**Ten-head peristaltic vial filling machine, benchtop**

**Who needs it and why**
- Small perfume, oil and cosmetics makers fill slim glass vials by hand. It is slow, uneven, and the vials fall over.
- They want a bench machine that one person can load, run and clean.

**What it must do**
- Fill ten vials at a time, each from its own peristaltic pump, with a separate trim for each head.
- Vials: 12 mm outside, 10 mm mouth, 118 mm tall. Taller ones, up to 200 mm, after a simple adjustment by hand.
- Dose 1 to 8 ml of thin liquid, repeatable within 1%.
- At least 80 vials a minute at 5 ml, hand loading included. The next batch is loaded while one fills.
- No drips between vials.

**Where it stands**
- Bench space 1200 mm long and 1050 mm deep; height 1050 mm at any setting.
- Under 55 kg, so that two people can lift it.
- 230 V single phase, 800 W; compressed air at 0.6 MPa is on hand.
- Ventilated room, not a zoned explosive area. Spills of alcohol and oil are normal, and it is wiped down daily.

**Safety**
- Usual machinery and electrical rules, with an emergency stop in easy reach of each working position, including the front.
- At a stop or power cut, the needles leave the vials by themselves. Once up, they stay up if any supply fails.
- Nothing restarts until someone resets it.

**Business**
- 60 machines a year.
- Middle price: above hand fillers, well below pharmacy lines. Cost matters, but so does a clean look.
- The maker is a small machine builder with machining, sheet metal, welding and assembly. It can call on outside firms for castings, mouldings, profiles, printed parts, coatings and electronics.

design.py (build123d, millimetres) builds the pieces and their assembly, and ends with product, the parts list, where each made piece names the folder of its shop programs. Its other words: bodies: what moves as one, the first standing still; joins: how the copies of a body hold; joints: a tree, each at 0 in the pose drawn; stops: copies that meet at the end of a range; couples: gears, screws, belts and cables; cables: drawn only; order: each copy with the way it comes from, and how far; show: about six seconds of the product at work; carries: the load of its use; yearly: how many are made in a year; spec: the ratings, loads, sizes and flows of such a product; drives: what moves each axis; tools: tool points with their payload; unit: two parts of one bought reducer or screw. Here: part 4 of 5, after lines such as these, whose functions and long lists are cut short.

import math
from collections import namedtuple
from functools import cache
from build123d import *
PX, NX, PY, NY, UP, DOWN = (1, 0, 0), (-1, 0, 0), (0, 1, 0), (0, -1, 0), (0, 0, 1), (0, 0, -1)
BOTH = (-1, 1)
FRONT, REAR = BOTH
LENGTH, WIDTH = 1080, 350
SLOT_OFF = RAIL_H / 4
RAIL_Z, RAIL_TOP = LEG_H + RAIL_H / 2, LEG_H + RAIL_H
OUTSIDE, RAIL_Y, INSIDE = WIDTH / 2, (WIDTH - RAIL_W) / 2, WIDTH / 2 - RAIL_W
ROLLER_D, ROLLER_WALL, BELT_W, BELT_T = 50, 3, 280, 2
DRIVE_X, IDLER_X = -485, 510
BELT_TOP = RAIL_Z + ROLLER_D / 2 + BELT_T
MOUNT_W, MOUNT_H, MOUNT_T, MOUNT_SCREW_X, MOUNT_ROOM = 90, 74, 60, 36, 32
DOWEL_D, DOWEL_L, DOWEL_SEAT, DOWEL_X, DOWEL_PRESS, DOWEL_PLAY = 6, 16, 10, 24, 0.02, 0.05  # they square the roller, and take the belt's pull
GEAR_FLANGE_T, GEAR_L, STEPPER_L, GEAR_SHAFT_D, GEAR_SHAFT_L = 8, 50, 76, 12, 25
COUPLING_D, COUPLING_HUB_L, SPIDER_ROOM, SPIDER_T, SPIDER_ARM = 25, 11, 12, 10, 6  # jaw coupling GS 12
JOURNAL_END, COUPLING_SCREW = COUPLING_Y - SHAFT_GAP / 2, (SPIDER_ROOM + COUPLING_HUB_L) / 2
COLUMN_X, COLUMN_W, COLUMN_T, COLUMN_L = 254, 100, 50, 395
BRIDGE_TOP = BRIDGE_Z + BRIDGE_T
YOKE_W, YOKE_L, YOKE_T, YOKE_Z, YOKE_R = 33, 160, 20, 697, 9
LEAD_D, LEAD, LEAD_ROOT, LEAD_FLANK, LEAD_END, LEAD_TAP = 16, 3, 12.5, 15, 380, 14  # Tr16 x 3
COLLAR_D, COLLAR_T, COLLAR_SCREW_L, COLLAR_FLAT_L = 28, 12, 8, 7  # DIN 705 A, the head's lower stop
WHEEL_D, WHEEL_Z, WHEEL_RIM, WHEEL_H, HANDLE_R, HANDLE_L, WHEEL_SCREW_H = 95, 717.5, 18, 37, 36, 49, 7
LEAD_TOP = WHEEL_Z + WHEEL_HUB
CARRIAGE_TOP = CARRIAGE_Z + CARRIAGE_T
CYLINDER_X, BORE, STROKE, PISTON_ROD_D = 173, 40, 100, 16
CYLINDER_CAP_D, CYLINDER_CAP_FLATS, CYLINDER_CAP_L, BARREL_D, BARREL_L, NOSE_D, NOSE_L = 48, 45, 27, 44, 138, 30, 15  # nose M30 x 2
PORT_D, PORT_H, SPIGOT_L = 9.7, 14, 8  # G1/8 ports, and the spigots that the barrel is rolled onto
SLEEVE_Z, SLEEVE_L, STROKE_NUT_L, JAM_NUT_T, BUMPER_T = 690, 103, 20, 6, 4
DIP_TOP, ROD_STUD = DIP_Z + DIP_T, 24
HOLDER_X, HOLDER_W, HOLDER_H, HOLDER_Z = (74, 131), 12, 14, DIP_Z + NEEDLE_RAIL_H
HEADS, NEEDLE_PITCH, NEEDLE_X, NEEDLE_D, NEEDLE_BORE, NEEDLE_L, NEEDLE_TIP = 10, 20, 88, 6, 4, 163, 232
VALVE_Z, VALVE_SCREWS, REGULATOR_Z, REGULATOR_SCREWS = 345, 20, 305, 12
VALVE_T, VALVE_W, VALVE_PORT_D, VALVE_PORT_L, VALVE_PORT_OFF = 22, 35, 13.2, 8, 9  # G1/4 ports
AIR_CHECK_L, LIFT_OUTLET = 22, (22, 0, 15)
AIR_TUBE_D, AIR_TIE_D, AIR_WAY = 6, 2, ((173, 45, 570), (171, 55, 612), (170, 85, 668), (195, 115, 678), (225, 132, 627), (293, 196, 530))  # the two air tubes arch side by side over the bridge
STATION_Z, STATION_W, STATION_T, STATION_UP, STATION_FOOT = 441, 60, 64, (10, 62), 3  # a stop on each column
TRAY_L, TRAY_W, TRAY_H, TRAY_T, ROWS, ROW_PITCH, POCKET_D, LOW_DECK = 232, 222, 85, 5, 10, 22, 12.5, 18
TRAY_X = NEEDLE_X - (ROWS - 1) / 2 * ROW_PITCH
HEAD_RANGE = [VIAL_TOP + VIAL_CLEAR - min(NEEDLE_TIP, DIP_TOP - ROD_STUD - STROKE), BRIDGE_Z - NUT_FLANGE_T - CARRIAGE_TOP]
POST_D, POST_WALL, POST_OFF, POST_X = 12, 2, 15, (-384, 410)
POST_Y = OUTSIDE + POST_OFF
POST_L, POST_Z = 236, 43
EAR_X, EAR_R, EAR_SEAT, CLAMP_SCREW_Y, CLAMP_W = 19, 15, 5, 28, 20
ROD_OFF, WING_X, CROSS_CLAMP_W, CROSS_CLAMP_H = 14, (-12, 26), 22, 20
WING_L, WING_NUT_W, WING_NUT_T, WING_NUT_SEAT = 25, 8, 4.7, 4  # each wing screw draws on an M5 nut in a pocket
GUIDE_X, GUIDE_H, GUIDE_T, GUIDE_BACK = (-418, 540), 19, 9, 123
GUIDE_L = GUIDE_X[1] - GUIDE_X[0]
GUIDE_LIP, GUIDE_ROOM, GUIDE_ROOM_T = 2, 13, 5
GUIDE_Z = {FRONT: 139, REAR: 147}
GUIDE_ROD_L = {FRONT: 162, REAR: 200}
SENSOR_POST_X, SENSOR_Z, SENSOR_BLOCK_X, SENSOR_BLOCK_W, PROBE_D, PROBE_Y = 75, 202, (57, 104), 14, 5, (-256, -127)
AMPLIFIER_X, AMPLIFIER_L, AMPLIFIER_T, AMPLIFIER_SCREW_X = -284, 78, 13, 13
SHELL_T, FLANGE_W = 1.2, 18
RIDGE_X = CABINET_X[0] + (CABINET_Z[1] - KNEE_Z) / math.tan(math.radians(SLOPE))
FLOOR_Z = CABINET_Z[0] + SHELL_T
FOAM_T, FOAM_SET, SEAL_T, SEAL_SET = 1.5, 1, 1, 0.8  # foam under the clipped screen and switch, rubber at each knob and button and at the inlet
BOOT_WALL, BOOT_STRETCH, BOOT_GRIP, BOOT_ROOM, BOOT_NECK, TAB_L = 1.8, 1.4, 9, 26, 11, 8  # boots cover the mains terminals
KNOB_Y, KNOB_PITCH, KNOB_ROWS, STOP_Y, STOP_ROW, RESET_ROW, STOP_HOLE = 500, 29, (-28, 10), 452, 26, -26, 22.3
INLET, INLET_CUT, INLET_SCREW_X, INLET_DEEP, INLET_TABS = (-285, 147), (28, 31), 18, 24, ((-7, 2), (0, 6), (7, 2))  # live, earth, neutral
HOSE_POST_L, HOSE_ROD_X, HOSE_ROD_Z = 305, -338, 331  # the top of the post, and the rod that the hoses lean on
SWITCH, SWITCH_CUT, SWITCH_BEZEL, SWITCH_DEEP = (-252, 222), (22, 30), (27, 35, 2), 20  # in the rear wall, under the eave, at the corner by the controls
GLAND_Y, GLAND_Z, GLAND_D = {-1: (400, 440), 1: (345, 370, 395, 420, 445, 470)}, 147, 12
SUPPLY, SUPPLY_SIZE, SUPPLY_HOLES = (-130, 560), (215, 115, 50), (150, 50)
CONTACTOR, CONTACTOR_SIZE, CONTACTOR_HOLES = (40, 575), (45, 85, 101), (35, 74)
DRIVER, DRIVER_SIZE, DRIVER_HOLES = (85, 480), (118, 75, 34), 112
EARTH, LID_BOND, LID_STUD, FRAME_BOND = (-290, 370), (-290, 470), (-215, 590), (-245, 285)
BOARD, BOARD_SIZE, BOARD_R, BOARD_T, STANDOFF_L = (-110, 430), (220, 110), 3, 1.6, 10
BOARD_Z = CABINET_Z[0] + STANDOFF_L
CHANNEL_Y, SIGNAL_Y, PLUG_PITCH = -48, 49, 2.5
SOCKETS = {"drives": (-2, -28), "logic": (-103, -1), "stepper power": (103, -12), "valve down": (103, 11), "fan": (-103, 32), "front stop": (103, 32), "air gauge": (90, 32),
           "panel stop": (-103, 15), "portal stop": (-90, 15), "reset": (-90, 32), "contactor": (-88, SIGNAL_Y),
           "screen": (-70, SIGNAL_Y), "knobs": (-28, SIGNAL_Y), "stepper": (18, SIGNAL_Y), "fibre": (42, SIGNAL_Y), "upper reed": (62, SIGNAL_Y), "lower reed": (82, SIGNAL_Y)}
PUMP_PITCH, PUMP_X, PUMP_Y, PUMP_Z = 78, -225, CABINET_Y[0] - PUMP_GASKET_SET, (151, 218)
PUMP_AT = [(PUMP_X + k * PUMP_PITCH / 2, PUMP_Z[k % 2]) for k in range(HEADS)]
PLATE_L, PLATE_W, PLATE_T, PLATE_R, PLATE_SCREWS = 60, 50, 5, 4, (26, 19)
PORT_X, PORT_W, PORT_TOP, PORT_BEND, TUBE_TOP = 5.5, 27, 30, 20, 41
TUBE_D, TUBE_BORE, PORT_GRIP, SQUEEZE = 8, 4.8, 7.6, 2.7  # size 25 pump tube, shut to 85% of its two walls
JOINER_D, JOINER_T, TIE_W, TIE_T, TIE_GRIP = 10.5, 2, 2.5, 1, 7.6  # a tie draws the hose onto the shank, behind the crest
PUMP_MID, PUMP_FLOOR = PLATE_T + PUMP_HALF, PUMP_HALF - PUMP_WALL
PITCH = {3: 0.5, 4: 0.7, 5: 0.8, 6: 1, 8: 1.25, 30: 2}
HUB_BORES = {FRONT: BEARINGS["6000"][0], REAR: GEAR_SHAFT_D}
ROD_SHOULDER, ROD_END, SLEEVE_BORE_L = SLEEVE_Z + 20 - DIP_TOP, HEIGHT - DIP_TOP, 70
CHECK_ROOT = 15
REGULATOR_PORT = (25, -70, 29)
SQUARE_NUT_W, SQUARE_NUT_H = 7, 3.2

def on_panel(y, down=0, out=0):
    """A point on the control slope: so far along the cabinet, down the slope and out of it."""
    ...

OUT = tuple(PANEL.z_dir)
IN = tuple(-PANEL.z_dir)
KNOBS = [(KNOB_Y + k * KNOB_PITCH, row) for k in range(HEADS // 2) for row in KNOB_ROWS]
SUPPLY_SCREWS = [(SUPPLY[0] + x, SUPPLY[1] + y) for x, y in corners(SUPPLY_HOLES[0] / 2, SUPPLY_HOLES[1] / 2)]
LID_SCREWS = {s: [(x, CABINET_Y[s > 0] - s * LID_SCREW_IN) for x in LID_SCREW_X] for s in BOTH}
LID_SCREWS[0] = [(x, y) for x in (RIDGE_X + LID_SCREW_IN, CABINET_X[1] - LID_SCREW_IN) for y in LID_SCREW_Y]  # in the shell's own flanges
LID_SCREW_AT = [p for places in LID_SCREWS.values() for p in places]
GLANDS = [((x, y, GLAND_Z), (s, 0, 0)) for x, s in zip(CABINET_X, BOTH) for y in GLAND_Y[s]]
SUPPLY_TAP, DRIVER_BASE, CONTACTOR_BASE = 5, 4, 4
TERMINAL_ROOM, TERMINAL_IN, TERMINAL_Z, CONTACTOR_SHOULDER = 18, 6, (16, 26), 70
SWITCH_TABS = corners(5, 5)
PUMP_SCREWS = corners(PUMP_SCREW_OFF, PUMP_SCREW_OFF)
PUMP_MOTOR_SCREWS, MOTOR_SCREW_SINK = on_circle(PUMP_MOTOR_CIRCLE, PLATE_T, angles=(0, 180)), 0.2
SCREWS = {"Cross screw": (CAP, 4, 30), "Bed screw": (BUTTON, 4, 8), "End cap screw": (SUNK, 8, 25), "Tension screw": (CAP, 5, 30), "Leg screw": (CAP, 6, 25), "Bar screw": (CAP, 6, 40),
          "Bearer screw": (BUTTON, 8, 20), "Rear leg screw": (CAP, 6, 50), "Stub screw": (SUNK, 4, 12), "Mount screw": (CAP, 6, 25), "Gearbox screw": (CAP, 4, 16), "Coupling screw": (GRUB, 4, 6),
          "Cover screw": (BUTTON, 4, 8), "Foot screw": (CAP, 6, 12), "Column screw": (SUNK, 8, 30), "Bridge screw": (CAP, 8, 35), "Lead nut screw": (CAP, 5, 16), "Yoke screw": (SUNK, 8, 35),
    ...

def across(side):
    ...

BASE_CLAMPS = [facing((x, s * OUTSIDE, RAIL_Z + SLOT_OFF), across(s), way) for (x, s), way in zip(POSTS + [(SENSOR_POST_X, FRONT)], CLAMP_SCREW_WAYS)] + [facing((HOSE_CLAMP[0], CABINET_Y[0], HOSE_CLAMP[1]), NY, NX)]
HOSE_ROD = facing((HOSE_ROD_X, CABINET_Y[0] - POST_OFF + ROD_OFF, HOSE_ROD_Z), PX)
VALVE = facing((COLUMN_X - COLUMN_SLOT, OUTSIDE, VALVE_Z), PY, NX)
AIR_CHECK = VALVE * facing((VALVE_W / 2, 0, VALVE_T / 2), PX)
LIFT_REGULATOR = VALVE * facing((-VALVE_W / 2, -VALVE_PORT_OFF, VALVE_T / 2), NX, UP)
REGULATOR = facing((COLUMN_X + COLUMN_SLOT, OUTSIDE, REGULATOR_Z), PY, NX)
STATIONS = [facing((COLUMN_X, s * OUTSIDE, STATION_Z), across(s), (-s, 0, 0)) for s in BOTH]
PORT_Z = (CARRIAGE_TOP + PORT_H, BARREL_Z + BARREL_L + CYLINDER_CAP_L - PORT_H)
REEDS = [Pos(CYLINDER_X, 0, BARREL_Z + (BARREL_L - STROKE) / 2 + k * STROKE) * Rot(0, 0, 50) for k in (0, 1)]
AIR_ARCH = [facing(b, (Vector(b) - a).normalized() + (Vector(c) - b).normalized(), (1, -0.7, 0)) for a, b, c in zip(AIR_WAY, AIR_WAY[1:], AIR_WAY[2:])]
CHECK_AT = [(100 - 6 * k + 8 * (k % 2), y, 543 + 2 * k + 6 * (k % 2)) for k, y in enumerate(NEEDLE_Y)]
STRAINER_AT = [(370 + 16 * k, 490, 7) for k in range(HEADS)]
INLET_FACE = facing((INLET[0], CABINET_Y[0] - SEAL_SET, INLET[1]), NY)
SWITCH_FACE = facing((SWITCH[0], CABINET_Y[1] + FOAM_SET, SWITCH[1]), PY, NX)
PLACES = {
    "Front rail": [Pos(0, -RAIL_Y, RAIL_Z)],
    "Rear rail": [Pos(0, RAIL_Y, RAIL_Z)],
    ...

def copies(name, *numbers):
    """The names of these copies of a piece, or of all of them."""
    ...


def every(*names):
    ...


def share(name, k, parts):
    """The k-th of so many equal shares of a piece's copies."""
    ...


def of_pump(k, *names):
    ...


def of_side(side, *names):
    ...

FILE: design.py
def made(name, material, finish, **more):
    return {name: {"folder": name.lower().replace(" ", "_").replace("-", "_"), "material": material, "finish": finish, **more}}


def bought(name, what, finish, material, grams, threads=(), **more):
    return {name: {"bought": what, "finish": finish, "material": material, "grams": grams, **({"threads": list(threads)} if threads else {}), **more}}


def thread(d, start, end, male=False, pitch=None):
    return {"male": male, "d": d, "pitch": pitch or PITCH[d], "from": list(start), "to": list(end)}


def several(names, entry):
    return {name: piece for name in names for piece in entry(name).values()}


PLATE_AL, PROFILE_AL, STAINLESS, ACETAL = "aluminium 6061-T6", "aluminium 6063-T6", "stainless steel 304", "acetal (POM)"
SATIN, STEEL, BLACK, WHITE, MILKY, RUBBER = "aluminium", "stainless steel", "black plastic", "white plastic", "#e6e6e8 plastic", "#2a2a2c rubber"
CYLINDER = "air cylinder MAJ 40x100, double acting, through rod with adjustable stroke, magnetic piston, 0.3 MPa"
BELT_DRIVE = "NEMA 23 stepper gearmotor 24 V 3 A, planetary gearbox 5:1, 8 N m holding at the output"
JAW_COUPLING = "jaw coupling GS 12, 25 x 34, bores 10 and 12, spider 98 Shore A, 9 N m"
COUPLING_PARTS = ("Coupling roller hub", "Coupling spider", "Coupling motor hub")
PUMP_DRIVE = "planetary gearmotor 36 mm, 555 brushed DC motor 24 V 20 W with suppression capacitors, 14:1, 450 rpm, 38 mm D shaft"
PUMP_HEAD = "peristaltic pump head, clear, three rollers, 1.45 ml a turn, with silicone tube 4.8 x 8 and mounting plate, for a 6 mm D shaft"
POWER_SUPPLY = "enclosed power supply 230 V to 24 V 33 A 800 W, with fan and terminal cover"
STOP_STATION = "emergency stop station with foot and 22 mm latching button, 2 NC, 24 V 3 A"
LEAD_SET = "lead screw Tr16x3 with machined end and bronze flange nut"
REED = "reed switch 24 V with spring clip for a 40 mm round cylinder"
TOUCH_SCREEN = "4.3 inch touch screen 24 V 3 W, serial, front IP65, with gasket and panel clips"
SEALED_POT = "panel potentiometer 10k, 16 mm, IP67, with sealed knurled shaft and panel seal"
PANEL_STOP = "emergency stop button 22 mm, latching, 2 NC, 24 V 3 A, IP65, with panel seal"
PANEL_RESET = "push button 22 mm, raised, momentary, NO, 24 V 3 A, IP65, with panel seal"
MAINS_INLET = "locking mains inlet 250 V 16 A, three poles, IP65 plugged or capped, with plug, cap and panel gasket"
MAINS_SWITCH = "rocker switch with thermal breaker 250 V 6 A, two poles, IP65, with silicone cap and panel gasket"
ROD_THREAD = 1.25
PORT_THREAD = thread(PORT_D, (0, 21, PORT_H), (0, 13, PORT_H), pitch=0.907)
VALVE_PITCH = 1.337
FITTING_THREAD = thread(VALVE_PORT_D, (0, 0, 0), (0, 0, -VALVE_PORT_L), True, VALVE_PITCH)

pieces = {
    **several(["Front rail", "Rear rail", "Cross member", "Leg", "Rear leg", "Bearer", "Column", "Needle rail", "Guide", "Roller tube"], lambda n: made(n, PROFILE_AL, SATIN)),
    **several(["End cap", "Bearing plug", "Motor mount", "Column foot", "Bridge", "Yoke", "Carriage", "Dip plate", "Needle holder", "Sensor block", "Spacer"], lambda n: made(n, PLATE_AL, SATIN)),
    **several(["Bed", "Post", "Hose post", "Cabinet shell", "Pump wall", "Rear wall", "Lid"], lambda n: made(n, STAINLESS, STEEL)),
    **several(["Idler shaft", "Stub axle", "Drive journal", "Front guide rod", "Rear guide rod"], lambda n: made(n, "stainless steel 303", STEEL)),
    **several(["Lift rod", "Dip rod"], lambda n: made(n, "hardened shaft steel", "chrome")),
    **several(["Tray floor", "Tray side", "Tray end", "Low deck", "Top deck"], lambda n: made(n, "acrylic", "clear")),
    **made("Guide deck", "acrylic", "clear", folder="low_deck"),
    **made("Lift bush", ACETAL, WHITE),
    **made("Foot bar", PROFILE_AL, "black anodised aluminium"),
    **made("Drive cover", "steel DC01", "#ebe5d6 paint"),
    **made("Needle", "stainless steel 316", STEEL),
    **made("Wear strip", "HDPE", "#dcdce0 plastic", flexible=True),
    **made("Lead-in", "PA12", BLACK),
    **made("Lid gasket", "foam", RUBBER),  # closed-cell EPDM, self-adhesive
    **made("Pump gasket", "silicone", RUBBER),
    **made("Controller board", "FR4", "green"),
    **{name: {"bought": f"{kind} M{m}x{length}", "finish": STEEL} for name, (kind, m, length) in SCREWS.items()},
    **{f"{name} bearing {ring} ring": {"bought": f"BEARING {size}"} for name, size in (("Roller", 6002), ("Journal", 6000), ("Yoke", 6901)) for ring in ("outer", "inner")},
    **{name: {"bought": size} for name, size in (("Piston rod nut", "ISO10511 M12x1.25"), ("Earth nut", "ISO4032 M4"), ("Fan nut", "ISO4032 M4"), ("Inlet nut", "ISO4032 M3"),
                                                 ("Mount dowel", f"ISO2338 {DOWEL_D}x{DOWEL_L}"), ("Cross clamp nut", "ISO4032 M5"), ("Hose clamp nut", "ISO4032 M5"), ("Cable gland", f"GLAND M{GLAND_D}"))},
    **{name: {"bought": size, "material": "hardened stainless steel 420", "finish": STEEL}  # harder than the sheet that they are pressed into
       for name, size in (("Cabinet nut", "CLINCH M6"), ("Lid nut", "CLINCH M4"), ("Hose ear nut", "CLINCH M4"), ("Driver nut", "CLINCH M4"), ("Contactor nut", "CLINCH M4"),
                          ("Plate nut", "CLINCH M3"), ("Standoff", "STANDOFF M3x10"), ("Earth stud", "STUD M4x8"))},
    **several(["Bar washer", "Cabinet washer", "Handwheel washer"], lambda n: bought(n, "thick washer DIN 7349 M6, A2", STEEL, "stainless steel", 4.6)),
    **several(["Leg nut", "Bar nut", "Rear leg nut", "Mount nut", "Foot nut", "Frame earth nut"], lambda n: bought(n, "drop-in T-slot nut M6 with spring balls, slot 8, stainless", STEEL, "stainless steel", 3, [thread(6, (0, 0, -1), (0, 0, -7.2))])),
    **several(["Stub nut", "Valve nut", "Regulator nut", "Station nut", "Ear nut", "Amplifier nut"], lambda n: bought(n, "drop-in T-slot nut M4 with spring balls, slot 8, stainless", STEEL, "stainless steel", 3.7, [thread(4, (0, 0, -1), (0, 0, -7.2))])),
    **several(["Holder nut", "Lead-in nut"], lambda n: bought(n, "square nut DIN 557 M4, A2", STEEL, "stainless steel", 1, [thread(4, (0, 0, 0), (0, 0, SQUARE_NUT_H))])),
    **bought("Guide nut", "channel nut M6, 22 x 12.5", "zinc steel", "steel", 9, [thread(6, (0, 0, 0), (0, 0, GUIDE_ROOM_T - 0.5))]),
    **bought("Potentiometer nut", "panel nut M7x0.75", "zinc steel", "steel", 0.7, [thread(7, (0, 0, 0), (0, 0, 2), pitch=0.75)]),
    **several(["Stop button nut", "Reset button nut"], lambda n: bought(n, "panel nut M22x1", BLACK, "PA6", 2, [thread(22, (0, 0, 0), (0, 0, 6), pitch=1)])),
    **bought("Gland nut", "gland lock nut M12x1.5", BLACK, "PA6", 0.7, [thread(GLAND_D, (0, 0, 0), (0, 0, 5), pitch=1.5)]),
    **bought("Profile cap", "end cap for 30 x 60 slotted profile", BLACK, "PA6", 7),
    **bought("Post cap", "ribbed tube plug 12 x 2", BLACK, "LDPE", 1),
    **bought("Belt", "PVC conveyor belt 280 x 2143 x 2, closed by a plastic spiral lace", RUBBER, "rubber", 1400),
    **bought("Belt motor", BELT_DRIVE, "black paint", "steel", 1750),
    **bought("Belt motor shaft", BELT_DRIVE, STEEL, "steel", 40),
    **{name: piece for s, hub in zip(BOTH, COUPLING_PARTS[::2]) for name, piece in bought(hub, JAW_COUPLING, SATIN, "aluminium", 14, [thread(4, (COUPLING_D / 2, 0, s * COUPLING_SCREW), (HUB_BORES[s] / 2, 0, s * COUPLING_SCREW))]).items()},
    **bought("Coupling spider", JAW_COUPLING, "#c0281e plastic", "TPU", 3),
    **bought("Lead screw", LEAD_SET, "#4a443c steel", "steel", 470, [thread(6, (0, 0, LEAD_TOP - YOKE_Z), (0, 0, LEAD_TOP - YOKE_Z - LEAD_TAP))]),
    **bought("Lead nut", LEAD_SET, "bronze", "bronze", 210),
    **bought("Stop collar", "set collar DIN 705 A 16, A2", STEEL, "stainless steel", 37, [thread(6, (COLLAR_D / 2, 0, COLLAR_T / 2), (LEAD_D / 2, 0, COLLAR_T / 2))]),
    **bought("Bush circlip", "circlip DIN 471 28 x 1.5, stainless", STEEL, "stainless spring steel 301", 3.5, flexible=True),
    **bought("Handwheel", "disc handwheel 95, bore 12", BLACK, "bakelite", 140, [thread(5, (0, 13, WHEEL_SCREW_H), (0, 6, WHEEL_SCREW_H)), thread(6, (0, -HANDLE_R, WHEEL_H), (0, -HANDLE_R, WHEEL_H - 10))]),
    **bought("Handle", "revolving handle M6 x 49", BLACK, "bakelite", 30, [thread(6, (0, 0, 0), (0, 0, -8), True)]),
    **bought("Ball bushing", "flanged linear ball bushing LMF12LUU", STEEL, "steel", 110),
    **bought("Lower cylinder cap", CYLINDER, "black paint", "aluminium", 125, [thread(NOSE_D, (0, 0, 0), (0, 0, -NOSE_L), True), PORT_THREAD]),
    **bought("Upper cylinder cap", CYLINDER, "black paint", "aluminium", 125, [PORT_THREAD]),
    **bought("Cylinder barrel", CYLINDER, STEEL, "stainless steel", 110),
    **bought("Piston rod", CYLINDER, "chrome", "steel", 680, [thread(12, (0, 0, a), (0, 0, b), True, ROD_THREAD) for a, b in ((0, -ROD_STUD), (ROD_SHOULDER, ROD_END))]),
    **bought("Stroke sleeve", CYLINDER, "black paint", "aluminium", 105, [thread(12, (0, 0, SLEEVE_BORE_L), (0, 0, SLEEVE_L), pitch=ROD_THREAD)]),
    **bought("Stroke bumper", CYLINDER, WHITE, "TPU", 2.4),
    **bought("Stroke nut", CYLINDER, "blackened steel", "steel", 30, [thread(12, (0, 0, 0), (0, 0, STROKE_NUT_L), pitch=ROD_THREAD)]),
    **bought("Stroke jam nut", CYLINDER, "zinc steel", "steel", 6.5, [thread(12, (0, 0, 0), (0, 0, JAM_NUT_T), pitch=ROD_THREAD)]),
    **bought("Throttle", "elbow flow control G1/8 for 6 mm tube, throttling both ways", BLACK, "brass", 18, [thread(PORT_D, (0, 0, 0), (0, 0, -6), True, 0.907)]),
    **bought("Reed clip", REED, STEEL, "stainless spring steel 301", 3, flexible=True),
    **bought("Reed switch", REED, BLACK, "PA6", 4),
    **bought("Air valve", "5/2 solenoid valve 4V210-08, spring return, one coil 24 V 3 W, manual override, with push-in fitting and silencers", SATIN, "aluminium", 250,
             [thread(VALVE_PORT_D, (s * VALVE_W / 2, y, VALVE_T / 2), (s * (VALVE_W / 2 - VALVE_PORT_L - 2), y, VALVE_T / 2), pitch=VALVE_PITCH) for y, s in ((-VALVE_PORT_OFF, -1), (0, 1))]),
    **bought("Air check valve", "push-in non-return valve G1/4 for 6 mm tube, free toward the thread", "nickel", "brass", 22, [FITTING_THREAD]),
    **bought("Lift regulator", "elbow pressure regulator G1/4 for 6 mm tube, with free return flow, locked at 0.15 MPa", BLACK, "brass", 45, [FITTING_THREAD]),
    **bought("Filter regulator", "air filter regulator AFR2000 with bracket, 0.3 MPa, and gauge with a 24 V 0.5 A contact that opens below 0.2 MPa", BLACK, "aluminium", 300),
    **bought("Check valve", "inline check valve with barbs for 8 x 4.8 hose", WHITE, "PP", 5),
    **bought("Strainer", "suction strainer for 8 x 4.8 hose", STEEL, "stainless steel", 12),
    **bought("Hose barb", "barbed joiner for 8 x 4.8 hose", WHITE, "PP", 0.4),
    **several(["Tube tie", "Hose tie", "Check valve tie"], lambda n: bought(n, "hose tie 2.5", WHITE, "PA6", 0.1, flexible=True)),
    **bought("Pump plate", PUMP_HEAD, "black anodised aluminium", "aluminium", 35, [thread(3, (x, y, 0), (x, y, PLATE_T)) for x, y in PUMP_SCREWS]),
    **several(["Pump shell", "Pump cover"], lambda n: bought(n, PUMP_HEAD, "clear", "PC", 13.5)),
    **bought("Pump rotor", PUMP_HEAD, WHITE, ACETAL, 15),
    **bought("Pump bearing outer ring", PUMP_HEAD, STEEL, "steel", 1.8),
    **bought("Pump bearing inner ring", PUMP_HEAD, STEEL, "steel", 0.9),
    **bought("Pump tube", PUMP_HEAD, MILKY, "silicone", 5, tube=TUBE_D),
    **bought("Pump motor", PUMP_DRIVE, "zinc steel", "steel", 320, [thread(3, (x, y, 0), (x, y, -7)) for x, y, _ in PUMP_MOTOR_SCREWS]),
    **bought("Pump motor shaft", PUMP_DRIVE, STEEL, "steel", 11),
    **bought("Vial", "glass vial 12 x 118", "clear", "glass", 10, prop=True),
    **bought("Base clamp", "split base clamp for a 12 mm post", BLACK, "PA6-GF30", 30, [thread(4, (-0.75, 0, CLAMP_SCREW_Y), (-CLAMP_W / 2, 0, CLAMP_SCREW_Y))]),
    **several(["Front cross clamp", "Rear cross clamp", "Hose cross clamp"], lambda n: bought(n, "split cross clamp 12 x 12", BLACK, "PA6-GF30", 22)),
    **several(["Post wing screw", "Rod wing screw", "Hose wing screw"], lambda n: bought(n, f"wing screw M5 x {WING_L}", BLACK, "steel", 8, [thread(5, (0, 0, 0), (0, 0, -WING_L), True)])),
    **bought("Thumb screw", "knurled thumb screw M5 x 20", WHITE, "PA6", 2, [thread(5, (0, 0, 0), (0, 0, -20), True)]),
    **bought("Fibre probe", "reflective fibre-optic probe 5 x 129", STEEL, "stainless steel", 10),
    **bought("Fibre amplifier", "fibre-optic sensor amplifier 24 V, NPN", BLACK, "ABS", 45),
    **bought("Power supply", POWER_SUPPLY, SATIN, "aluminium", 1000, [thread(4, (x - SUPPLY[0], y - SUPPLY[1], 0), (x - SUPPLY[0], y - SUPPLY[1], SUPPLY_TAP)) for x, y in SUPPLY_SCREWS]),
    **bought("Terminal cover", POWER_SUPPLY, "clear", "PC", 5),
    **bought("Contactor", "contactor, three poles, DC-1 32 A, coil 24 V 5.4 W with suppressor, linked auxiliary contact", "#c8c8c4 plastic", "PA6", 530),
    **bought("Stepper driver", "stepper driver 24 V 4.2 A peak", BLACK, "aluminium", 230),
    **bought("Fan", "fan 60 x 15, 24 V 2 W", BLACK, "PBT-GF30", 35),
    **bought("Touch screen", TOUCH_SCREEN, BLACK, "ABS", 220),
    **bought("Screen gasket", TOUCH_SCREEN, RUBBER, "foam", 0.5),
    **bought("Potentiometer", SEALED_POT, "zinc steel", "steel", 7, [thread(7, (0, 0, 0), (0, 0, 7), True, 0.75)]),
    **bought("Potentiometer seal", SEALED_POT, RUBBER, "silicone", 0.1),
    **bought("Knob", "control knob 17 for a 6 mm knurled shaft", BLACK, "ABS", 2),
    **bought("Stop button", PANEL_STOP, "#c0281e plastic", "PA6", 45, [thread(22, (0, 0, 0), (0, 0, -12), True, 1)]),
    **bought("Stop button seal", PANEL_STOP, RUBBER, "rubber NBR", 0.3),
    **bought("Reset button", PANEL_RESET, BLACK, "PA6", 30, [thread(22, (0, 0, 0), (0, 0, -12), True, 1)]),
    **bought("Reset button seal", PANEL_RESET, RUBBER, "rubber NBR", 0.3),
    **bought("Station box", STOP_STATION, "#e8c010 plastic", "PC", 90),
    **bought("Station button", STOP_STATION, "#c0281e plastic", "PA6", 45),
    **bought("Mains inlet", MAINS_INLET, BLACK, "PA6", 30),
    **bought("Inlet gasket", MAINS_INLET, RUBBER, "silicone", 0.7),
    **bought("Mains switch", MAINS_SWITCH, BLACK, "PA6", 16),
    **bought("Switch gasket", MAINS_SWITCH, RUBBER, "foam", 0.1),
    **bought("Inlet boot", "insulating boot for a 27 x 30 body", RUBBER, "silicone", 6),
    **bought("Switch boot", "insulating boot for a 21 x 29 body", RUBBER, "silicone", 6),
    **bought("Earth lock washer", "toothed lock washer DIN 6798 A M4", "zinc steel", "spring steel", 0.1),
    **bought("Earth lug", "ring terminal M4", "tin", "copper", 1),
    **bought("Frame earth washer", "toothed lock washer DIN 6798 A M6", "zinc steel", "spring steel", 0.3),
    **bought("Frame earth lug", "ring terminal M6", "tin", "copper", 1.3),
}

SIDES = {FRONT: "front", REAR: "rear"}
bodies = {
    "frame": ["Rear rail-1"],
    "drive roller": ["Roller tube-1", "Bearing plug-1", "Roller bearing outer ring-1"] + every("Drive journal", "Journal bearing inner ring", *COUPLING_PARTS, "Coupling screw", "Belt motor shaft"),
    "idler roller": ["Roller tube-2"] + copies("Bearing plug", 2, 3) + copies("Roller bearing outer ring", 2, 3),
    "tray": every("Tray floor", "Tray side", "Tray end", "Low deck", "Guide deck", "Top deck", "Vial"),
    "head": every("Carriage", "Carriage screw", "Lift rod", "Yoke", "Yoke screw", "Yoke bearing outer ring", "Ball bushing", "Bushing screw", "Lower cylinder cap", "Upper cylinder cap", "Cylinder barrel", "Stroke bumper", "Throttle", "Reed clip", "Reed switch"),
    "handwheel": every("Lead screw", "Stop collar", "Collar screw", "Yoke bearing inner ring", "Handwheel", "Handwheel screw", "Handwheel washer", "Handwheel end screw", "Handle"),
    "needles": every("Piston rod", "Stroke sleeve", "Stroke nut", "Stroke jam nut", "Piston rod nut", "Dip plate", "Dip rod", "Dip rod screw", "Needle rail", "Needle rail screw", "Needle holder", "Holder nut", "Holder screw", "Needle", "Needle screw", "Check valve", "Check valve tie"),  # the check valves hang in their hoses and only follow the needles
    **{f"{word} clamps": every(f"{word.title()} cross clamp") + of_side(s, "Post wing screw", "Rod wing screw", "Cross clamp nut") for s, word in SIDES.items()},
    **{f"{word} guide": every(f"{word.title()} guide rod") + of_side(s, "Guide", "Wear strip", "Guide nut", "Lead-in", "Lead-in nut", "Lead-in screw") for s, word in SIDES.items()},
    **{f"rotor {k + 1}": of_pump(k, "Pump motor shaft", "Pump rotor", "Pump bearing inner ring") for k in range(HEADS)},
}

LID_NUTS = {side: [f"Lid nut-{LID_SCREW_AT.index(p) + 1}" for p in places] for side, places in LID_SCREWS.items()}
GLUED = [["Tray floor-1", wall, "glue"] for wall in every("Tray side", "Tray end")] + [[deck, wall, "glue"] for deck in every("Low deck", "Guide deck", "Top deck") for wall in every("Tray side", "Tray end")]  # solvent cement; the cut plates, and then the tray, are annealed 3 h at 80 C and cooled slowly, so that neither cement nor alcohol crazes them
joins = GLUED + [
    ["Pump wall-1", "Cabinet shell-1", "weld"], ["Rear wall-1", "Cabinet shell-1", "weld"],  # TIG, ground flush
    ["Drive journal-1", "Roller tube-1", "press"], ["Drive journal-1", "Journal bearing inner ring-1", "press"], *[[dowel, "Motor mount-1", "press"] for dowel in copies("Mount dowel")],
    *[[plug, tube, "press"] for plug, tube in zip(copies("Bearing plug"), copies("Roller tube", 1, 2, 2))],
    *[[plug, ring, "press"] for plug, ring in zip(copies("Bearing plug"), copies("Roller bearing outer ring"))],
    *[[cap, bar, "press"] for cap, bar in zip(copies("Profile cap"), 2 * copies("Foot bar") + copies("Bearer"))],
    *[[bush, "Bridge-1", "press"] for bush in copies("Lift bush")], *[[clip, bush, "snap"] for clip, bush in zip(copies("Bush circlip"), copies("Lift bush"))],
    ["Yoke bearing outer ring-1", "Yoke-1", "press"], ["Yoke bearing inner ring-1", "Lead screw-1", "press"],
    *[[cap, "Cylinder barrel-1", "crimp"] for cap in every("Lower cylinder cap", "Upper cylinder cap")], *[[clip, "Cylinder barrel-1", "clamp"] for clip in copies("Reed clip")], ["Stroke bumper-1", "Upper cylinder cap-1", "rests"],
    *[[post, clamp, "clamp"] for post, clamp in zip(copies("Post", 1, 2, 3, 4, 5) + ["Hose post-1"], copies("Base clamp"))],
    *[[post, "Hose cross clamp-1", "clamp"] for post in ("Hose post-1", "Post-6")],
    *[[cap, post, "press"] for cap, post in zip(copies("Post cap"), copies("Post") + ["Post-6", "Hose post-1"])],
    *[[strip, guide, "snap"] for strip, guide in zip(copies("Wear strip"), copies("Guide"))],
    *[[vial, "Tray floor-1", "rests"] for vial in copies("Vial")],
    *[[insert, "Cabinet shell-1", "press"] for insert in every("Cabinet nut", "Driver nut", "Contactor nut", "Standoff") + LID_NUTS[0] + copies("Earth stud", 1, 2, 3)], ["Earth stud-4", "Lid-1", "press"], ["Lid gasket-1", "Lid-1", "glue"],
    *[[nut, "Pump wall-1", "press"] for nut in every("Plate nut", "Hose ear nut") + LID_NUTS[FRONT]], *[[nut, "Rear wall-1", "press"] for nut in LID_NUTS[REAR]],
    ["Touch screen-1", "Cabinet shell-1", "snap"], ["Mains switch-1", "Rear wall-1", "snap"], ["Switch boot-1", "Mains switch-1", "press"], ["Inlet boot-1", "Mains inlet-1", "press"],
    *[[knob, pot, "press"] for knob, pot in zip(copies("Knob"), copies("Potentiometer"))],
]
for k in range(HEADS):
    tube = f"Pump tube-{k + 1}"
    joins += [[ring, shell, "press"] for ring, shell in zip(of_pump(k, "Pump bearing outer ring"), of_pump(k, "Pump shell", "Pump cover"))]
    joins += [[joiner, tube, "press"] for joiner in of_pump(k, "Hose barb")] + [[tie, tube, "clamp"] for tie in of_pump(k, "Tube tie")]

FEED = math.pi * (ROLLER_D + BELT_T) / 360  # mm of belt to a degree of the roller
TRAY_OUT = LENGTH / 2 - TRAY_X + TRAY_L / 2 + 10
joints = [
    {"name": "belt", "type": "hinge", "on": "frame", "moves": "drive roller", "at": [DRIVE_X, 0, RAIL_Z], "axis": PY},
    {"name": "idler", "type": "hinge", "on": "frame", "moves": "idler roller", "at": [IDLER_X, 0, RAIL_Z], "axis": PY},
    {"name": "tray feed", "type": "slide", "on": "frame", "moves": "tray", "at": [TRAY_X, 0, BELT_TOP], "axis": PX, "range": [DRIVE_X - TRAY_X + TRAY_L / 2, TRAY_OUT], "comes_out": True, "lifts_off": True},  # it only stands on the belt, between the guides
    {"name": "head height", "type": "slide", "on": "frame", "moves": "head", "at": [COLUMN_X, 0, BRIDGE_TOP], "axis": UP, "range": HEAD_RANGE, "holds_by": ["Lead screw-1", "Lead nut-1"]},  # the screw locks itself: its lead angle is 3.8 degrees, its friction angle 6
    {"name": "handwheel", "type": "hinge", "on": "head", "moves": "handwheel", "at": [COLUMN_X, 0, YOKE_Z], "axis": UP, "range": [z * 360 / LEAD for z in HEAD_RANGE], "holds_by": ["Lead screw-1", "Lead nut-1"]},
    {"name": "needle dip", "type": "slide", "on": "head", "moves": "needles", "at": [CYLINDER_X, 0, CARRIAGE_TOP], "axis": DOWN, "range": [0, STROKE]},  # screwing the sleeve down shortens the stroke, which is no joint here
    *[{"name": f"pump {k + 1}", "type": "hinge", "on": "frame", "moves": f"rotor {k + 1}", "at": [x, PUMP_Y - PUMP_MID, z], "axis": NY} for k, (x, z) in enumerate(PUMP_AT)],
]
for s, word in SIDES.items():
    clamp = f"{word.title()} cross clamp-2"
    joints += [{"name": f"{word} guide height", "type": "slide", "on": "frame", "moves": f"{word} clamps", "at": [POST_X[1], s * POST_Y, GUIDE_Z[s]], "axis": UP, "range": [RAIL_Z + SLOT_OFF + EAR_R + CROSS_CLAMP_H / 2 - GUIDE_Z[s], 160], "comes_out": True, "holds_by": [clamp, f"Post-{3 + s}"]},
               {"name": f"{word} guide width", "type": "slide", "on": f"{word} clamps", "moves": f"{word} guide", "at": [POST_X[1] + ROD_OFF, s * POST_Y, GUIDE_Z[s]], "axis": across(-s),
                "range": [0, GUIDE_BACK + GUIDE_ROD_L[s] - POST_Y + CROSS_CLAMP_W / 2 + 2], "comes_out": True, "after": {"belt": TRAY_OUT / FEED}, "holds_by": [clamp, f"{word.title()} guide rod-2"]}]


def put(names, way=None, travel=0):
    return {"put": [names] if isinstance(names, str) else names, **({"from": way, "travel": travel} if way else {})}


def led(names, *path):
    return {"put": [names] if isinstance(names, str) else names, "path": path}


def group(name, *steps):
    return {"group": name, "steps": list(steps)}


def rings(name, n=1):
    return [f"{name} bearing outer ring-{n}", f"{name} bearing inner ring-{n}"]


def from_inside(names, way, travel):
    """Lowered into the open cabinet, then pushed home against the way given."""
    return led(names, [travel * v for v in way], [0, 0, 160])


def dropped(names):
    """Each slot nut is dropped in where it is needed, and turned across the slot."""
    places = [PLACES[name][int(n) - 1] for name, n in (copy.rsplit("-", 1) for copy in names)]
    return [{**put(copy, tuple(at.z_axis.direction), 10), "turn": {"at": tuple(at.position), "axis": tuple(at.z_axis.direction), "angle": 90}} for copy, at in zip(names, places)]


def pump_group(k):
    head = of_pump(k, "Pump shell", "Pump cover", "Pump rotor", "Pump bearing outer ring", "Pump bearing inner ring", "Pump tube")
    return group(f"pump {k + 1}", put(of_pump(k, "Pump plate")), put(of_pump(k, "Pump motor", "Pump motor shaft"), PY, 45), put(of_pump(k, "Pump motor screw"), NY, 45), put(head, NY, 45), put(of_pump(k, "Pump screw"), NY, 45),
                 put(of_pump(k, "Hose barb"), UP, 15), {"put": of_pump(k, "Tube tie"), "in_place": "tied"}, put(of_pump(k, "Pump gasket"), PY, 90))


def post_group(n, post):
    """A post is set in its clamp before that goes on; afterwards a hexagon key resets it."""
    return group(f"post {n}", put(f"Base clamp-{n}"), put(post, UP, 60), put(f"Clamp screw-{n}", tuple(BASE_CLAMPS[n - 1].x_axis.direction), 25))


def column_steps(n):
    return [put(f"Column-{n}"), put(f"Column foot-{n}", DOWN, 20), put(share("Column screw", n - 1, 2), DOWN, 35)]


def guide_steps(s):
    word, out = SIDES[s], across(s)
    return [group(f"{word} lead-in", put(of_side(s, "Lead-in")), put(of_side(s, "Lead-in nut"), across(-s), 15)),
            group(f"{word} guide", put(of_side(s, "Guide")), put(of_side(s, "Guide nut"), PX, GUIDE_L), put(every(f"{word.title()} guide rod"), out, 15), put(f"@{word} lead-in", NX, 40), put(of_side(s, "Lead-in screw"), out, 15),
                  put(of_side(s, "Wear strip"), across(-s), 15), put(every(f"{word.title()} cross clamp"), out, 160),
                  put(of_side(s, "Cross clamp nut")[::2], across(-s), 10), put(of_side(s, "Post wing screw"), out, 110), put(of_side(s, "Cross clamp nut")[1::2], DOWN, 10), put(of_side(s, "Rod wing screw"), UP, 30)),
            put(f"@{word} guide", UP, 180)]


EARTH_STACK = ("Earth lug", "Earth lock washer", "Earth nut")
order = [
    put("Rear rail-1"),
    *[group(f"bearer {n}", put(f"Bearer-{n}"), *dropped(copies("Rear leg nut", n)), put(f"Rear leg-{n}", DOWN, 20), put(f"Rear leg screw-{n}", DOWN, 60), put(f"Profile cap-{4 + n}", PY, 15), put(share("Bearer screw", n - 1, 2), NY, 25)) for n in (1, 2)],
    put("@bearer 1", NX, 280), put("@bearer 2", PX, 460),
    *dropped(copies("Frame earth nut")), put("Frame earth washer-1", PY, 15), put("Frame earth lug-1", PY, 15), put("Frame earth screw-1", PY, 15),
    put(copies("Cross member"), NY, 20), put(of_side(REAR, "Cross screw"), PY, 45), put("Bed-1", UP, 30), put(copies("Bed screw", 1, 2), NX, 20), put(copies("Bed screw", 3, 4), PX, 20),
    group("drive roller", put("Roller tube-1"), put("Drive journal-1", PY, 40), put("Bearing plug-1", NY, 40), put(rings("Roller", 1), NY, 15)),
    group("idler roller", put("Roller tube-2"), put("Bearing plug-2", NY, 40), put("Bearing plug-3", PY, 40), put("Idler shaft-1", NY, 320), put(rings("Roller", 2), NY, 45), put(rings("Roller", 3), PY, 45)),
    group("motor mount", put("Motor mount-1"), put(copies("Mount dowel"), NY, 15)),

    put("@drive roller", NY, 70), put(rings("Journal"), PY, 35), *dropped(copies("Mount nut")), put("@motor mount", PY, 35), put(copies("Mount screw"), PY, 55), put("@idler roller", NY, 30), put("Belt-1", NY, 320),
    group("front rail", put("Front rail-1"), *dropped(copies("Stub nut")), put("Stub axle-1", PY, 20), put(copies("Stub screw"), PY, 25)),
    put("@front rail", NY, 40), put(of_side(FRONT, "Cross screw"), NY, 45),
    put(copies("End cap", 1, 3), NX, 20), put(copies("End cap", 2, 4), PX, 20), put(copies("End cap screw", 1, 2, 5, 6), NX, 35), put(copies("End cap screw", 3, 4, 7, 8), PX, 35), put(copies("Tension screw"), PX, 50),
    *dropped(every("Leg nut", "Bar nut")), put(every("Leg", "Foot bar"), DOWN, 20), put(every("Leg screw", "Bar washer"), DOWN, 55), put(copies("Bar screw"), DOWN, 55), put(copies("Profile cap", 1, 2), NY, 15), put(copies("Profile cap", 3, 4), PY, 15),
    put(every(*COUPLING_PARTS), PY, 55), put(every("Belt motor", "Belt motor shaft"), PY, 35), put(copies("Gearbox screw"), PY, 140), put(copies("Coupling screw"), UP, 50), put("Drive cover-1", UP, 90), put(copies("Cover screw"), NY, 15),
    *[post_group(n, f"Post-{n}") for n in range(1, 6)], *dropped(every("Ear nut", "Amplifier nut")), *[put(f"@post {n}", tuple(BASE_CLAMPS[n - 1].z_axis.direction), 20) for n in range(1, 6)],
    put("Fibre amplifier-1", NY, 20), put(copies("Ear screw", 1, 2, 3, 4, 9, 10) + copies("Amplifier screw"), NY, 45), put(copies("Ear screw", 5, 6, 7, 8), PY, 45),
    *guide_steps(FRONT), *guide_steps(REAR),
    put("Sensor block-1", UP, 100), put("Thumb screw-1", NX, 20), put("Fibre probe-1", NY, 90), put("Thumb screw-2", PX, 20), put(copies("Post cap", 1, 2, 3, 4, 5), UP, 15),
    group("carriage", put("Carriage-1"), put(copies("Ball bushing"), DOWN, 60), put(copies("Bushing screw"), DOWN, 25),
          put(every("Lower cylinder cap", "Upper cylinder cap", "Cylinder barrel", "Piston rod", "Stroke bumper", "Stroke sleeve", "Stroke nut", "Stroke jam nut"), UP, 90), put(every("Reed clip", "Reed switch"), tuple(REEDS[0].x_axis.direction), 35), put(copies("Throttle"), PY, 12),
          put(copies("Lift rod"), UP, 20), put(copies("Carriage screw"), DOWN, 45)),
    group("needle carrier", put("Needle rail-1"), put(copies("Holder nut"), NY, 220), put("Dip plate-1", PX, 20), put(copies("Needle rail screw"), NX, 35), put(copies("Dip rod"), UP, 20), put(copies("Dip rod screw"), DOWN, 25),
          put(copies("Needle holder"), UP, 20), put(copies("Holder screw"), UP, 25), put(copies("Needle"), DOWN, 60), put(copies("Needle screw"), NX, 20)),
    group("yoke", put("Yoke-1"), put(rings("Yoke"), DOWN, 15)),
    group("column 1", *column_steps(1)), group("column 2", *column_steps(2)),
    group("portal", put("Bridge-1"), put(copies("Lift bush"), UP, 35), put(copies("Bush circlip"), DOWN, 15), put(["Lead nut-1", "Lead screw-1"], DOWN, 260), put(copies("Lead nut screw"), DOWN, 140), put("Stop collar-1", UP, 200), put("Collar screw-1", PX, 15), put("@carriage", DOWN, 460), put("@yoke", UP, 60),
          put(copies("Yoke screw"), UP, 40), put("Handwheel-1", UP, 40), put("Handwheel washer-1", UP, 15), put("Handwheel end screw-1", UP, 20), put("Handwheel screw-1", PY, 20), put("Handle-1", UP, 15), put("@needle carrier", DOWN, 250), put("Piston rod nut-1", DOWN, 25),
          put("@column 1", DOWN, 20), put("@column 2", DOWN, 20), put(copies("Bridge screw"), UP, 50)),
    *dropped(copies("Foot nut")), put("@portal", UP, 220), put(copies("Foot screw"), UP, 20),
    group("air valve", put("Air valve-1"), put("Air check valve-1", NX, 15), put("Lift regulator-1", PX, 15)),
    *dropped(every("Valve nut", "Regulator nut", "Station nut")), put("Filter regulator-1", PY, 20), put("@air valve", PY, 20), put(of_side(REAR, "Station box", "Station button"), PY, 20), put(every("Valve screw", "Regulator screw") + of_side(REAR, "Station screw"), PY, 40),
    put(of_side(FRONT, "Station box", "Station button"), NY, 20), put(of_side(FRONT, "Station screw"), NY, 40),
    *[pump_group(k) for k in range(HEADS)], post_group(6, "Hose post-1"),
    group("pump wall", put("Pump wall-1"), put(every("Plate nut", "Hose ear nut"), PY, 25), put(LID_NUTS[FRONT], DOWN, 8)),
    group("rear wall", put("Rear wall-1"), put(LID_NUTS[REAR], DOWN, 8)),
    group("lid", put("Lid-1"), put("Earth stud-4", UP, 15), *[put(f"{name}-4", DOWN, 15) for name in EARTH_STACK], put("Lid gasket-1", DOWN, 20)),
    group("cabinet", put("Cabinet shell-1"), put(every("Standoff", "Driver nut", "Contactor nut") + copies("Earth stud", 1, 2), DOWN, 20), put(LID_NUTS[0], DOWN, 8), put(copies("Cabinet nut") + ["Earth stud-3"], UP, 20), put("@pump wall", NY, 30), put("@rear wall", PY, 30),
          *[step for name in EARTH_STACK for step in (led(copies(name, 1, 2), [0, 0, 20], [100, 0, 0], [0, 0, 160]), put(f"{name}-3", DOWN, 15))],
          put(copies("Cable gland", 1, 2), NX, 15), put(copies("Cable gland")[2:], PX, 15), from_inside(copies("Gland nut", 1, 2), PX, 140), from_inside(copies("Gland nut")[2:], NX, 40),
          from_inside("Fan-1", NX, 40), put(copies("Fan screw"), PX, 25), from_inside(copies("Fan nut"), NX, 30),
          *[led([pot, seal], [20 * v for v in IN], [110, -20, 0], [0, 0, 160]) for pot, seal in zip(copies("Potentiometer"), copies("Potentiometer seal"))], put(copies("Potentiometer nut"), OUT, 20), put(copies("Knob"), OUT, 20),
          put(every("Stop button", "Stop button seal"), OUT, 50), led("Stop button nut-1", [45 * v for v in IN], [110, 0, 0], [0, 0, 160]),
          put(every("Reset button", "Reset button seal"), OUT, 50), led("Reset button nut-1", [45 * v for v in IN], [110, 0, 0], [0, 0, 160]), put(every("Touch screen", "Screen gasket"), OUT, 35),
          put(every("Mains inlet", "Inlet gasket"), NY, 40), put(copies("Inlet screw"), NY, 15), led(copies("Inlet nut"), [0, 35, 0], [100, 0, 0], [0, 0, 160]), led("Inlet boot-1", [0, 20, 0], [100, 0, 0], [0, 0, 160]),
          put(every("Mains switch", "Switch gasket"), PY, 35), led("Switch boot-1", [0, -20, 0], [60, 0, 0], [0, 0, 160]),
          put(every("Power supply", "Terminal cover"), UP, 160), put(every("Contactor", "Stepper driver", "Controller board"), UP, 160), put(copies("Supply screw"), DOWN, 15), put(every("Contactor screw", "Driver screw", "Board screw"), UP, 150),
          *[put(f"@pump {k + 1}", NY, 130) for row in (1, 0) for k in range(row, HEADS, 2)], put(copies("Plate screw"), NY, 50),
          put("@post 6", NY, 20), put(copies("Hose ear screw"), NY, 45), put("@lid", UP, 20), put(copies("Lid screw"), UP, 15),
          put("Hose cross clamp-1", UP, 160), put("Hose clamp nut-1", PX, 10), put("Hose wing screw-1", NX, 30), put("Post-6", PX, 80), put("Hose clamp nut-2", DOWN, 10), put("Hose wing screw-2", UP, 30), put("Post cap-6", PX, 15), put("Post cap-7", NX, 15), put("Post cap-8", UP, 15)),
    put(copies("Spacer"), UP, 20), put("@cabinet", UP, 200), put(copies("Cabinet washer"), DOWN, 15), put(copies("Cabinet screw"), DOWN, 60),
    group("tray", put("Low deck-1"), put("Tray end-1", NX, 20), put("Tray end-2", PX, 20), put("Guide deck-1", UP, 20), put("Tray side-1", NY, 20), put("Tray side-2", PY, 20), put("Tray floor-1", DOWN, 20), put("Top deck-1", UP, 20), put(copies("Vial"), UP, 90)),
    put("@tray", NX, 700), put(every("Check valve", "Strainer"), UP, 30), {"put": every("Hose tie", "Check valve tie"), "in_place": "tied"},
]


def routed(d, finish, start, end, *legs):
    """A cable through points on bodies, given as (body, points); it leaves and arrives along start and end."""
    stops = [(body, Vector(p)) for body, points in legs for p in points]
    ways = [Vector(start)] + [(b - a).normalized() + (c - b).normalized() for (_, a), (_, b), (_, c) in zip(stops, stops[1:], stops[2:])] + [Vector(end)]
    return {"d": d, "finish": finish, "through": [[body, [round(v, 1) for v in p], [round(v, 3) for v in way.normalized()]] for (body, p), way in zip(stops, ways)]}


def wire(d, colour, start, end, *points):
    return routed(d, f"{colour} rubber", start, end, ("frame", points))


def pair(d, start, end, apart, *points):
    """A red and a black lead side by side, a plug's pitch apart in that direction."""
    return [wire(d, colour, start, end, *[Vector(p) + Vector(apart) * s * PLUG_PITCH / 2 for p in points]) for s, colour in zip(BOTH, ("red", "black"))]


def socket(name, up=0, along=0):
    return (BOARD[0] + SOCKETS[name][0] + along * PLUG_PITCH, BOARD[1] + SOCKETS[name][1], BOARD_Z + BOARD_T + up)


def knob_lug(k, lug, below=0):
    """A potentiometer's wiper is lug 0, and the ends of its track are -1 and 1."""
    return on_panel(KNOBS[k][0] + 5 * lug, KNOBS[k][1] + 12, -SHELL_T - SEAL_SET - 3 - below)


def knob_lead(k, lug, colour, along):
    return wire(1.5, colour, IN, DOWN, knob_lug(k, lug), knob_lug(k, lug, 22), (RIDGE_X + 10, KNOB_Y - 10, 200 + 1.6 * along), *[socket("knobs", up, along) for up in (50, 20, 0)])


def knob_link(k, lug, colour):
    """Carries a rail on from one potentiometer to the next."""
    return wire(1.5, colour, IN, OUT, knob_lug(k, lug), (Vector(knob_lug(k, lug, 14 + 2 * lug)) + knob_lug(k + 1, lug, 14 + 2 * lug)) / 2, knob_lug(k + 1, lug))


def supply_terminal(n, off=0):
    """0 and 1 feed the drives, 2 and 3 the logic; 5, 6 and 7 are earth, neutral and live."""
    return (SUPPLY[0] - SUPPLY_SIZE[0] / 2 + TERMINAL_IN - off, SUPPLY[1] + 12 * n - 42, FLOOR_Z + sum(TERMINAL_Z) / 2)


def contactor_terminal(pole, side, up=0):
    return (CONTACTOR[0] + 14 * pole, CONTACTOR[1] + side * 27, FLOOR_Z + CONTACTOR_SHOULDER + up)


def driver_terminal(x, off=0):
    return (DRIVER[0] + x, DRIVER[1] - DRIVER_SIZE[1] / 2 - off, FLOOR_Z + 15 + off / 4)


def through_gland(n):
    """From outside the cabinet to inside."""
    (x, y, z), way = GLANDS[n]
    return [(x + way[0] * u, y, z) for u in (42, 25, -12, -30)]


def lug_barrel(name, n, out=0):
    return tuple((PLACES[name][n - 1] * Pos(16 + out, 0, 2.4 + out / 3)).position)


def hose_start(k, side, lane):
    """From a pump's barb up and over the lid, into its place in the bundle."""
    (x, z), y = PUMP_AT[k], PUMP_Y - PUMP_MID
    x += side * PORT_X
    points = [(x, y, z + TUBE_TOP + JOINER_T)] + [(x, y, 250)] * (z == PUMP_Z[0]) + [(x + 24, y + 10, 296 + (lane[1] - 310) / 4 - 4 * side)]
    by_rod = side > 0 and x + 80 < HOSE_ROD_X + POST_L + 10
    return points + [(x + 120, HOSE_ROD.position.Y - 12 if by_rod else lane[0] - 12, lane[1] - 10)] * (x < 40)


def delivery_hose(k):
    lane, (x, y, z) = (275 + 10 * (k % 5), 342 - 10 * (k // 5)), CHECK_AT[k]
    u, v = 9 * (k % 3 - 1), 9 * (k // 3 - 1.5)
    rise = hose_start(k, 1, lane) + [(110, *lane)] * (PUMP_AT[k][0] < -60) + [(205 + u, 285 + v, 375), (228 + u, 278 + v, 455)]
    arch = [(198 + u, 238 + v, 565), (158 + u, 185 + v / 2, 628 + v), (x * 0.6 + 58 + u, (y + 170) / 2, 650 - v / 2), (x + 4, y + 12, z + 62), (x, y, z + CHECK_ROOT)]
    return routed(TUBE_D, MILKY, UP, DOWN, ("frame", rise), ("needles", arch))


def needle_hose(k):
    """Beyond the check valve the line is open, so its ends are only pushed on."""
    x, y, z = CHECK_AT[k]
    return routed(TUBE_D, MILKY, DOWN, DOWN, ("needles", [(x, y, z - CHECK_ROOT), (NEEDLE_X, y, NEEDLE_TIP + NEEDLE_L), (NEEDLE_X, y, HOLDER_Z + HOLDER_H + 4)]))


def suction_hose(k):
    n, x = k % 5, STRAINER_AT[HEADS - 1 - k][0]
    y, drop = 330 - 12 * n, 11 * n
    if k < 5:
        fall = [(150, y, 332 - n * 3), (300, y, 318 - drop), (420 - drop / 2, y, 268 - drop), (482 - drop / 2, y - 10, 185 - drop / 2), (505 - drop, y + 10, 85)]
    else:
        fall = [(215, y, 290 - n * 3), (255, y + 20, 198 - drop / 2), (330, y + 50, 168 - drop), (430, y + 58, 148 - drop), (480 - drop, y + 62, 75 - drop / 2)]
    return routed(TUBE_D, MILKY, UP, PY, ("frame", hose_start(k, -1, (y, 322 - 12 * (k // 5))) + fall + [(x, 430, 14), (x, STRAINER_AT[0][1] + 4, STRAINER_AT[0][2])]))


def air_tube(k):
    """From a throttle on the cylinder, in an arch over the bridge: the lower one to the regulator in port B, the upper one to port A."""
    up = [(CYLINDER_X, 32, PORT_Z[k] + 18)] + [(CYLINDER_X - 2, 50, 490), (CYLINDER_X - 3, 52, 570)] * (k == 0)
    arch = [tuple((place * Pos(AIR_TUBE_D * (k - 0.5), 0, 0)).position) for place in AIR_ARCH]
    lift = [(290, 199, 530), (292, 215, 430), (275, 250, VALVE_Z + 25), tuple((LIFT_REGULATOR * Pos(LIFT_OUTLET) * Pos(-2, 0, 0)).position)]
    dip = [(296, 192, 530), (289, 190, VALVE_Z + 45), tuple((VALVE * Pos(-VALVE_W / 2 - 12, VALVE_PORT_OFF, VALVE_T / 2)).position)]
    return routed(AIR_TUBE_D, "#1535c8 plastic", UP, (NY, NX)[k], ("head", up + arch), ("frame", (lift, dip)[k]))


def air_tie(place):
    x, y = AIR_TUBE_D + AIR_TIE_D / 2, (AIR_TUBE_D + AIR_TIE_D) / 2
    loop = [(x, 0), (AIR_TUBE_D / 2, y), (-AIR_TUBE_D / 2, y), (-x, 0), (-AIR_TUBE_D / 2, -y), (AIR_TUBE_D / 2, -y), (x, 0)]
    way = tuple(place.y_axis.direction)
    return routed(AIR_TIE_D, WHITE, way, way, ("head", [tuple((place * Pos(u, v, 0)).position) for u, v in loop]))


def reed_lead(k):
    start, name = (REEDS[k] * Pos(BARREL_D / 2 + 4, 0, 12)).position, ("lower reed", "upper reed")[k]
    head = [tuple(start), (start.X + 3, start.Y + 22, start.Z + 22), (193 + 4 * k, 110, 470 + 50 * k)]
    loop = [(225 + 6 * k, 250, 270), (235 + 6 * k, 275, 110), (255 + 6 * k, 300 + 5 * k, 60), (265 + 6 * k, 332 + 15 * k, 110)]  # slack for the head's travel
    tail = [(195 + 4 * k, 205, 440)] + loop + through_gland(2 + k) + [socket(name, 45), socket(name, 20), socket(name)]
    return routed(3.2, "black rubber", UP, DOWN, ("head", head), ("frame", tail))


def valve_lead():
    coil = (VALVE * Pos(0, -58, VALVE_T)).position
    outside = [tuple(coil), (coil.X + 3, 235, coil.Z - 10), (250, 290, 245), (280, 375, 190)]
    return wire(3.5, "black", PY, DOWN, *outside, *through_gland(4), (110, 405, 178), (40, 425, 185), socket("valve down", 25), socket("valve down"))


def booted(face, tab, deep):
    """From a tab on a body so deep, out through the neck of its boot."""
    (x, y), end = tab, deep + BOOT_ROOM + BOOT_WALL
    return [tuple((face * Pos(p)).position) for p in ((x, y, -deep - TAB_L), (0.4 * x, 0.4 * y, 3 - end), (0.4 * x, 0.4 * y, -end - 8))]


def mains_leads(k, colour, terminal):
    """Live (0) or neutral (1): from the inlet along the floor to its pole of the switch, and on to the supply."""
    fed, switched = [booted(SWITCH_FACE, tab, SWITCH_DEEP) for tab in SWITCH_TABS[2 * k:2 * k + 2][::-1]]
    x, y, z = supply_terminal(terminal, 16)
    along = [(-258 + 4 * k, 380, 128), (-256 + 4 * k, 500, 121), (-278 + 4 * k, 556, 124), (-288 + 4 * k, 564, 165), (-268 + 4 * k, 566, 212)]
    return [wire(2.5, colour, PY, PY, *booted(INLET_FACE, INLET_TABS[2 * k], INLET_DEEP), *along, *fed[::-1]),
            wire(2.5, colour, NY, PX, *switched, (-260 + 4 * k, 576, 190), (-268, y - 6, z + 18), (x, y, z), supply_terminal(terminal))]


def supply_lead(n, d, colour, *points):
    """From under the terminal cover, up and over the supply's corner."""
    x, y, z = supply_terminal(n, 26 + 5 * n)
    return wire(d, colour, NX, DOWN, supply_terminal(n), (x, y - 6, z + 18), (x + 25, y - 22, z + 46 + 4 * n), *points)


# Supply: 230 V, 4 A at most, from the locking inlet, live and neutral through the sealed switch and its breaker, to the 24 V 33 A supply.
# Earth: from the inlet to the first floor stud and the supply; lid and conveyor frame each have a bond and a floor stud of their own.
# 24 V logic (0.65 A, fused 1.5 A): the board's 5 V converter, touch screen, fan, fibre amplifier, reed switches and the contactor's coil, each on its own plug.
# 24 V drives (10.2 A running, 28 A with every pump at its peak), on 4 mm2 leads through two poles of the contactor to the board's 60 A plug:
#   ten pumps (0.8 A each, 2.6 A at their peak; a 3 A fuse, a MOSFET, a shunt and two leads each; the controller adds the winding's drop to the voltage, and stops on a jammed pump),
#   the air valve's coil (0.13 A, fused 0.5 A) and the stepper driver (2 A, fused 5 A), which takes step, direction and enable and feeds the belt motor by four cores.
# Stop: one contact of each stop button lies in the contactor's coil; the other tells the controller, which also shuts every output and checks that the rail has fallen.
#   The air gauge's contact lies in the coil too, and opens below 0.2 MPa.
#   The contactor holds itself, so only the reset button brings the drives back, and a resistor charges their capacitors before it closes.
#   The valve's coil dips the needles. With it off (stop, switch-off, power cut) the spring sends air under the piston, and the needles rise and stay up; a check valve holds that air if the supply fails.
#   They rise at 0.15 MPa: 158 N against 22 N of weight, which leaves under 140 N where the dip plate nears the carriage. For service, the valve's override vents the air that is held.
# The ten speed knobs are read through one harness. There are no brakes or encoders: the dose is timed, the fibre sensor finds each row and the reeds both ends of the dip.
LUG = (EARTH[0] + 12, EARTH[1], FLOOR_Z + 4)
AMPLIFIER_Y, AMPLIFIER_Z = -OUTSIDE - AMPLIFIER_T / 2, RAIL_Z - SLOT_OFF + 7
cables = [
    *[hose(k) for hose in (delivery_hose, needle_hose, suction_hose) for k in range(HEADS)],
    *[air_tube(k) for k in (0, 1)],
    *[air_tie(AIR_ARCH[n]) for n in (0, 1, 3)],
    routed(AIR_TUBE_D, "#1535c8 plastic", NX, PX, ("frame", [tuple((REGULATOR * Pos(REGULATOR_PORT)).position), (200, 205, 243), (165, 195, 300), tuple((AIR_CHECK * Pos(0, 0, AIR_CHECK_L - 2)).position)])),
    routed(4, "#1535c8 plastic", (-0.1, -1, -0.5), NX, ("frame", [(NEEDLE_X, PROBE_Y[0], SENSOR_Z), (84, -272, 150), (76, -250, 75), (56, -205, 38), (15, -182, 58), (-100, -179, 57), (AMPLIFIER_X + AMPLIFIER_L / 2 + 10, AMPLIFIER_Y, AMPLIFIER_Z)])),
    *[reed_lead(k) for k in (0, 1)],
    wire(4, "black", NX, DOWN, (AMPLIFIER_X - AMPLIFIER_L / 2 - 5, AMPLIFIER_Y, AMPLIFIER_Z), (-358, -183, 52), (-374, -172, 28), (-385, -100, 25), (-400, 150, 25), (-410, 300, 40), (-440, 410, 125),
         *through_gland(1), (-240, 490, 170), socket("fibre", 45), socket("fibre", 20), socket("fibre")),
    wire(6, "black", PY, PY, (DRIVE_X, OUTSIDE + MOUNT_T + GEAR_L + STEPPER_L, RAIL_Z), (DRIVE_X + 20, 392, 105), *through_gland(0), (-285, GLAND_Y[-1][0], GLAND_Z + 3), (-225, 405, 175), (0, 400, 178), (70, 395, 150), driver_terminal(10, 22), driver_terminal(10)),
    valve_lead(),
    wire(5, "black", DOWN, DOWN, tuple((STATIONS[1] * Pos(0, STATION_UP[0] - 8, STATION_T - 18)).position), (260, 235, 400), (275, 280, 300), (290, 395, 195), *through_gland(5), (120, 428, 182), (-60, 462, 196), socket("portal stop", 45), socket("portal stop", 20), socket("portal stop")),
    wire(5, "black", DOWN, DOWN, tuple((STATIONS[0] * Pos(0, STATION_UP[0] - 8, STATION_T - 18)).position), (254, -200, 385), (254, -184, 300), (254, -184, 130), (254, -184, 50), (254, -172, 24), (254, -140, 20), (254, 150, 20), (262, 300, 24), (272, 410, 60),
         *through_gland(6), (112, 450, 182), (40, 466, 176), socket("front stop", 25), socket("front stop")),
    wire(3.5, "black", DOWN, DOWN, tuple((REGULATOR * Pos(0, REGULATOR_PORT[1] - 26, REGULATOR_PORT[2] + 31)).position), (284, 245, 150), (290, 330, 62), (292, 430, 70),
         *through_gland(7), (112, 474, 184), (36, 480, 178), socket("air gauge", 25), socket("air gauge")),
    *mains_leads(0, "brown", 7),
    *mains_leads(1, "blue", 6),
    wire(2.5, "green", PY, DOWN, *booted(INLET_FACE, INLET_TABS[1], INLET_DEEP), (-280, 350, 146), LUG),
    wire(2.5, "green", UP, PX, (LUG[0] + 3, *LUG[1:]), (-266, 400, 135), (-266, 500, 126), (-265, 558, 130), supply_terminal(5, 16), supply_terminal(5)),
    wire(2.5, "green", PX, PY, lug_barrel("Earth lug", 2), (-248, 470, 135), (-235, 440, 200), (-150, 440, 232), (-130, 500, 238), (-205, 525, 245), lug_barrel("Earth lug", 4, 15), lug_barrel("Earth lug", 4)),  # long enough to lay the lid aside
    wire(2.5, "green", NY, NX, lug_barrel("Earth lug", 3), (-235, 235, 100), (-205, 200, 88), lug_barrel("Frame earth lug", 1, 15), lug_barrel("Frame earth lug", 1)),
    supply_lead(0, 4.5, "red", (-60, 520, 205), contactor_terminal(-1, FRONT, 30), contactor_terminal(-1, FRONT)),
    wire(4.5, "red", UP, DOWN, contactor_terminal(-1, REAR), (CONTACTOR[0] - 7, CONTACTOR[1] + 38, FLOOR_Z + CONTACTOR_SHOULDER + 28), contactor_terminal(0, REAR)),
    wire(4.5, "red", UP, DOWN, contactor_terminal(0, FRONT), (CONTACTOR[0] - 5, CONTACTOR[1] - 50, 222), (-70, 420, 205), socket("drives", 30, -1.5), socket("drives", 0, -1.5)),
    supply_lead(1, 4.5, "black", (-160, 440, 200), socket("drives", 30, 1.5), socket("drives", 0, 1.5)),
    *[supply_lead(2 + n, 3.5, colour, (-228, 465, 192 + 6 * n), socket("logic", 25, 2 * n - 1), socket("logic", 0, 2 * n - 1)) for n, colour in enumerate(("red", "black"))],
    wire(4, "grey", UP, DOWN, contactor_terminal(1, FRONT), (CONTACTOR[0] + 10, CONTACTOR[1] - 55, 232), (-140, 490, 215), socket("contactor", 30), socket("contactor")),
    wire(4, "red", UP, PY, socket("stepper power"), socket("stepper power", 20), (60, 402, 160), driver_terminal(35, 22), driver_terminal(35)),
    wire(3.5, "grey", UP, PY, socket("stepper"), socket("stepper", 20), (-40, 440, 170), (35, 405, 150), driver_terminal(-30, 22), driver_terminal(-30)),
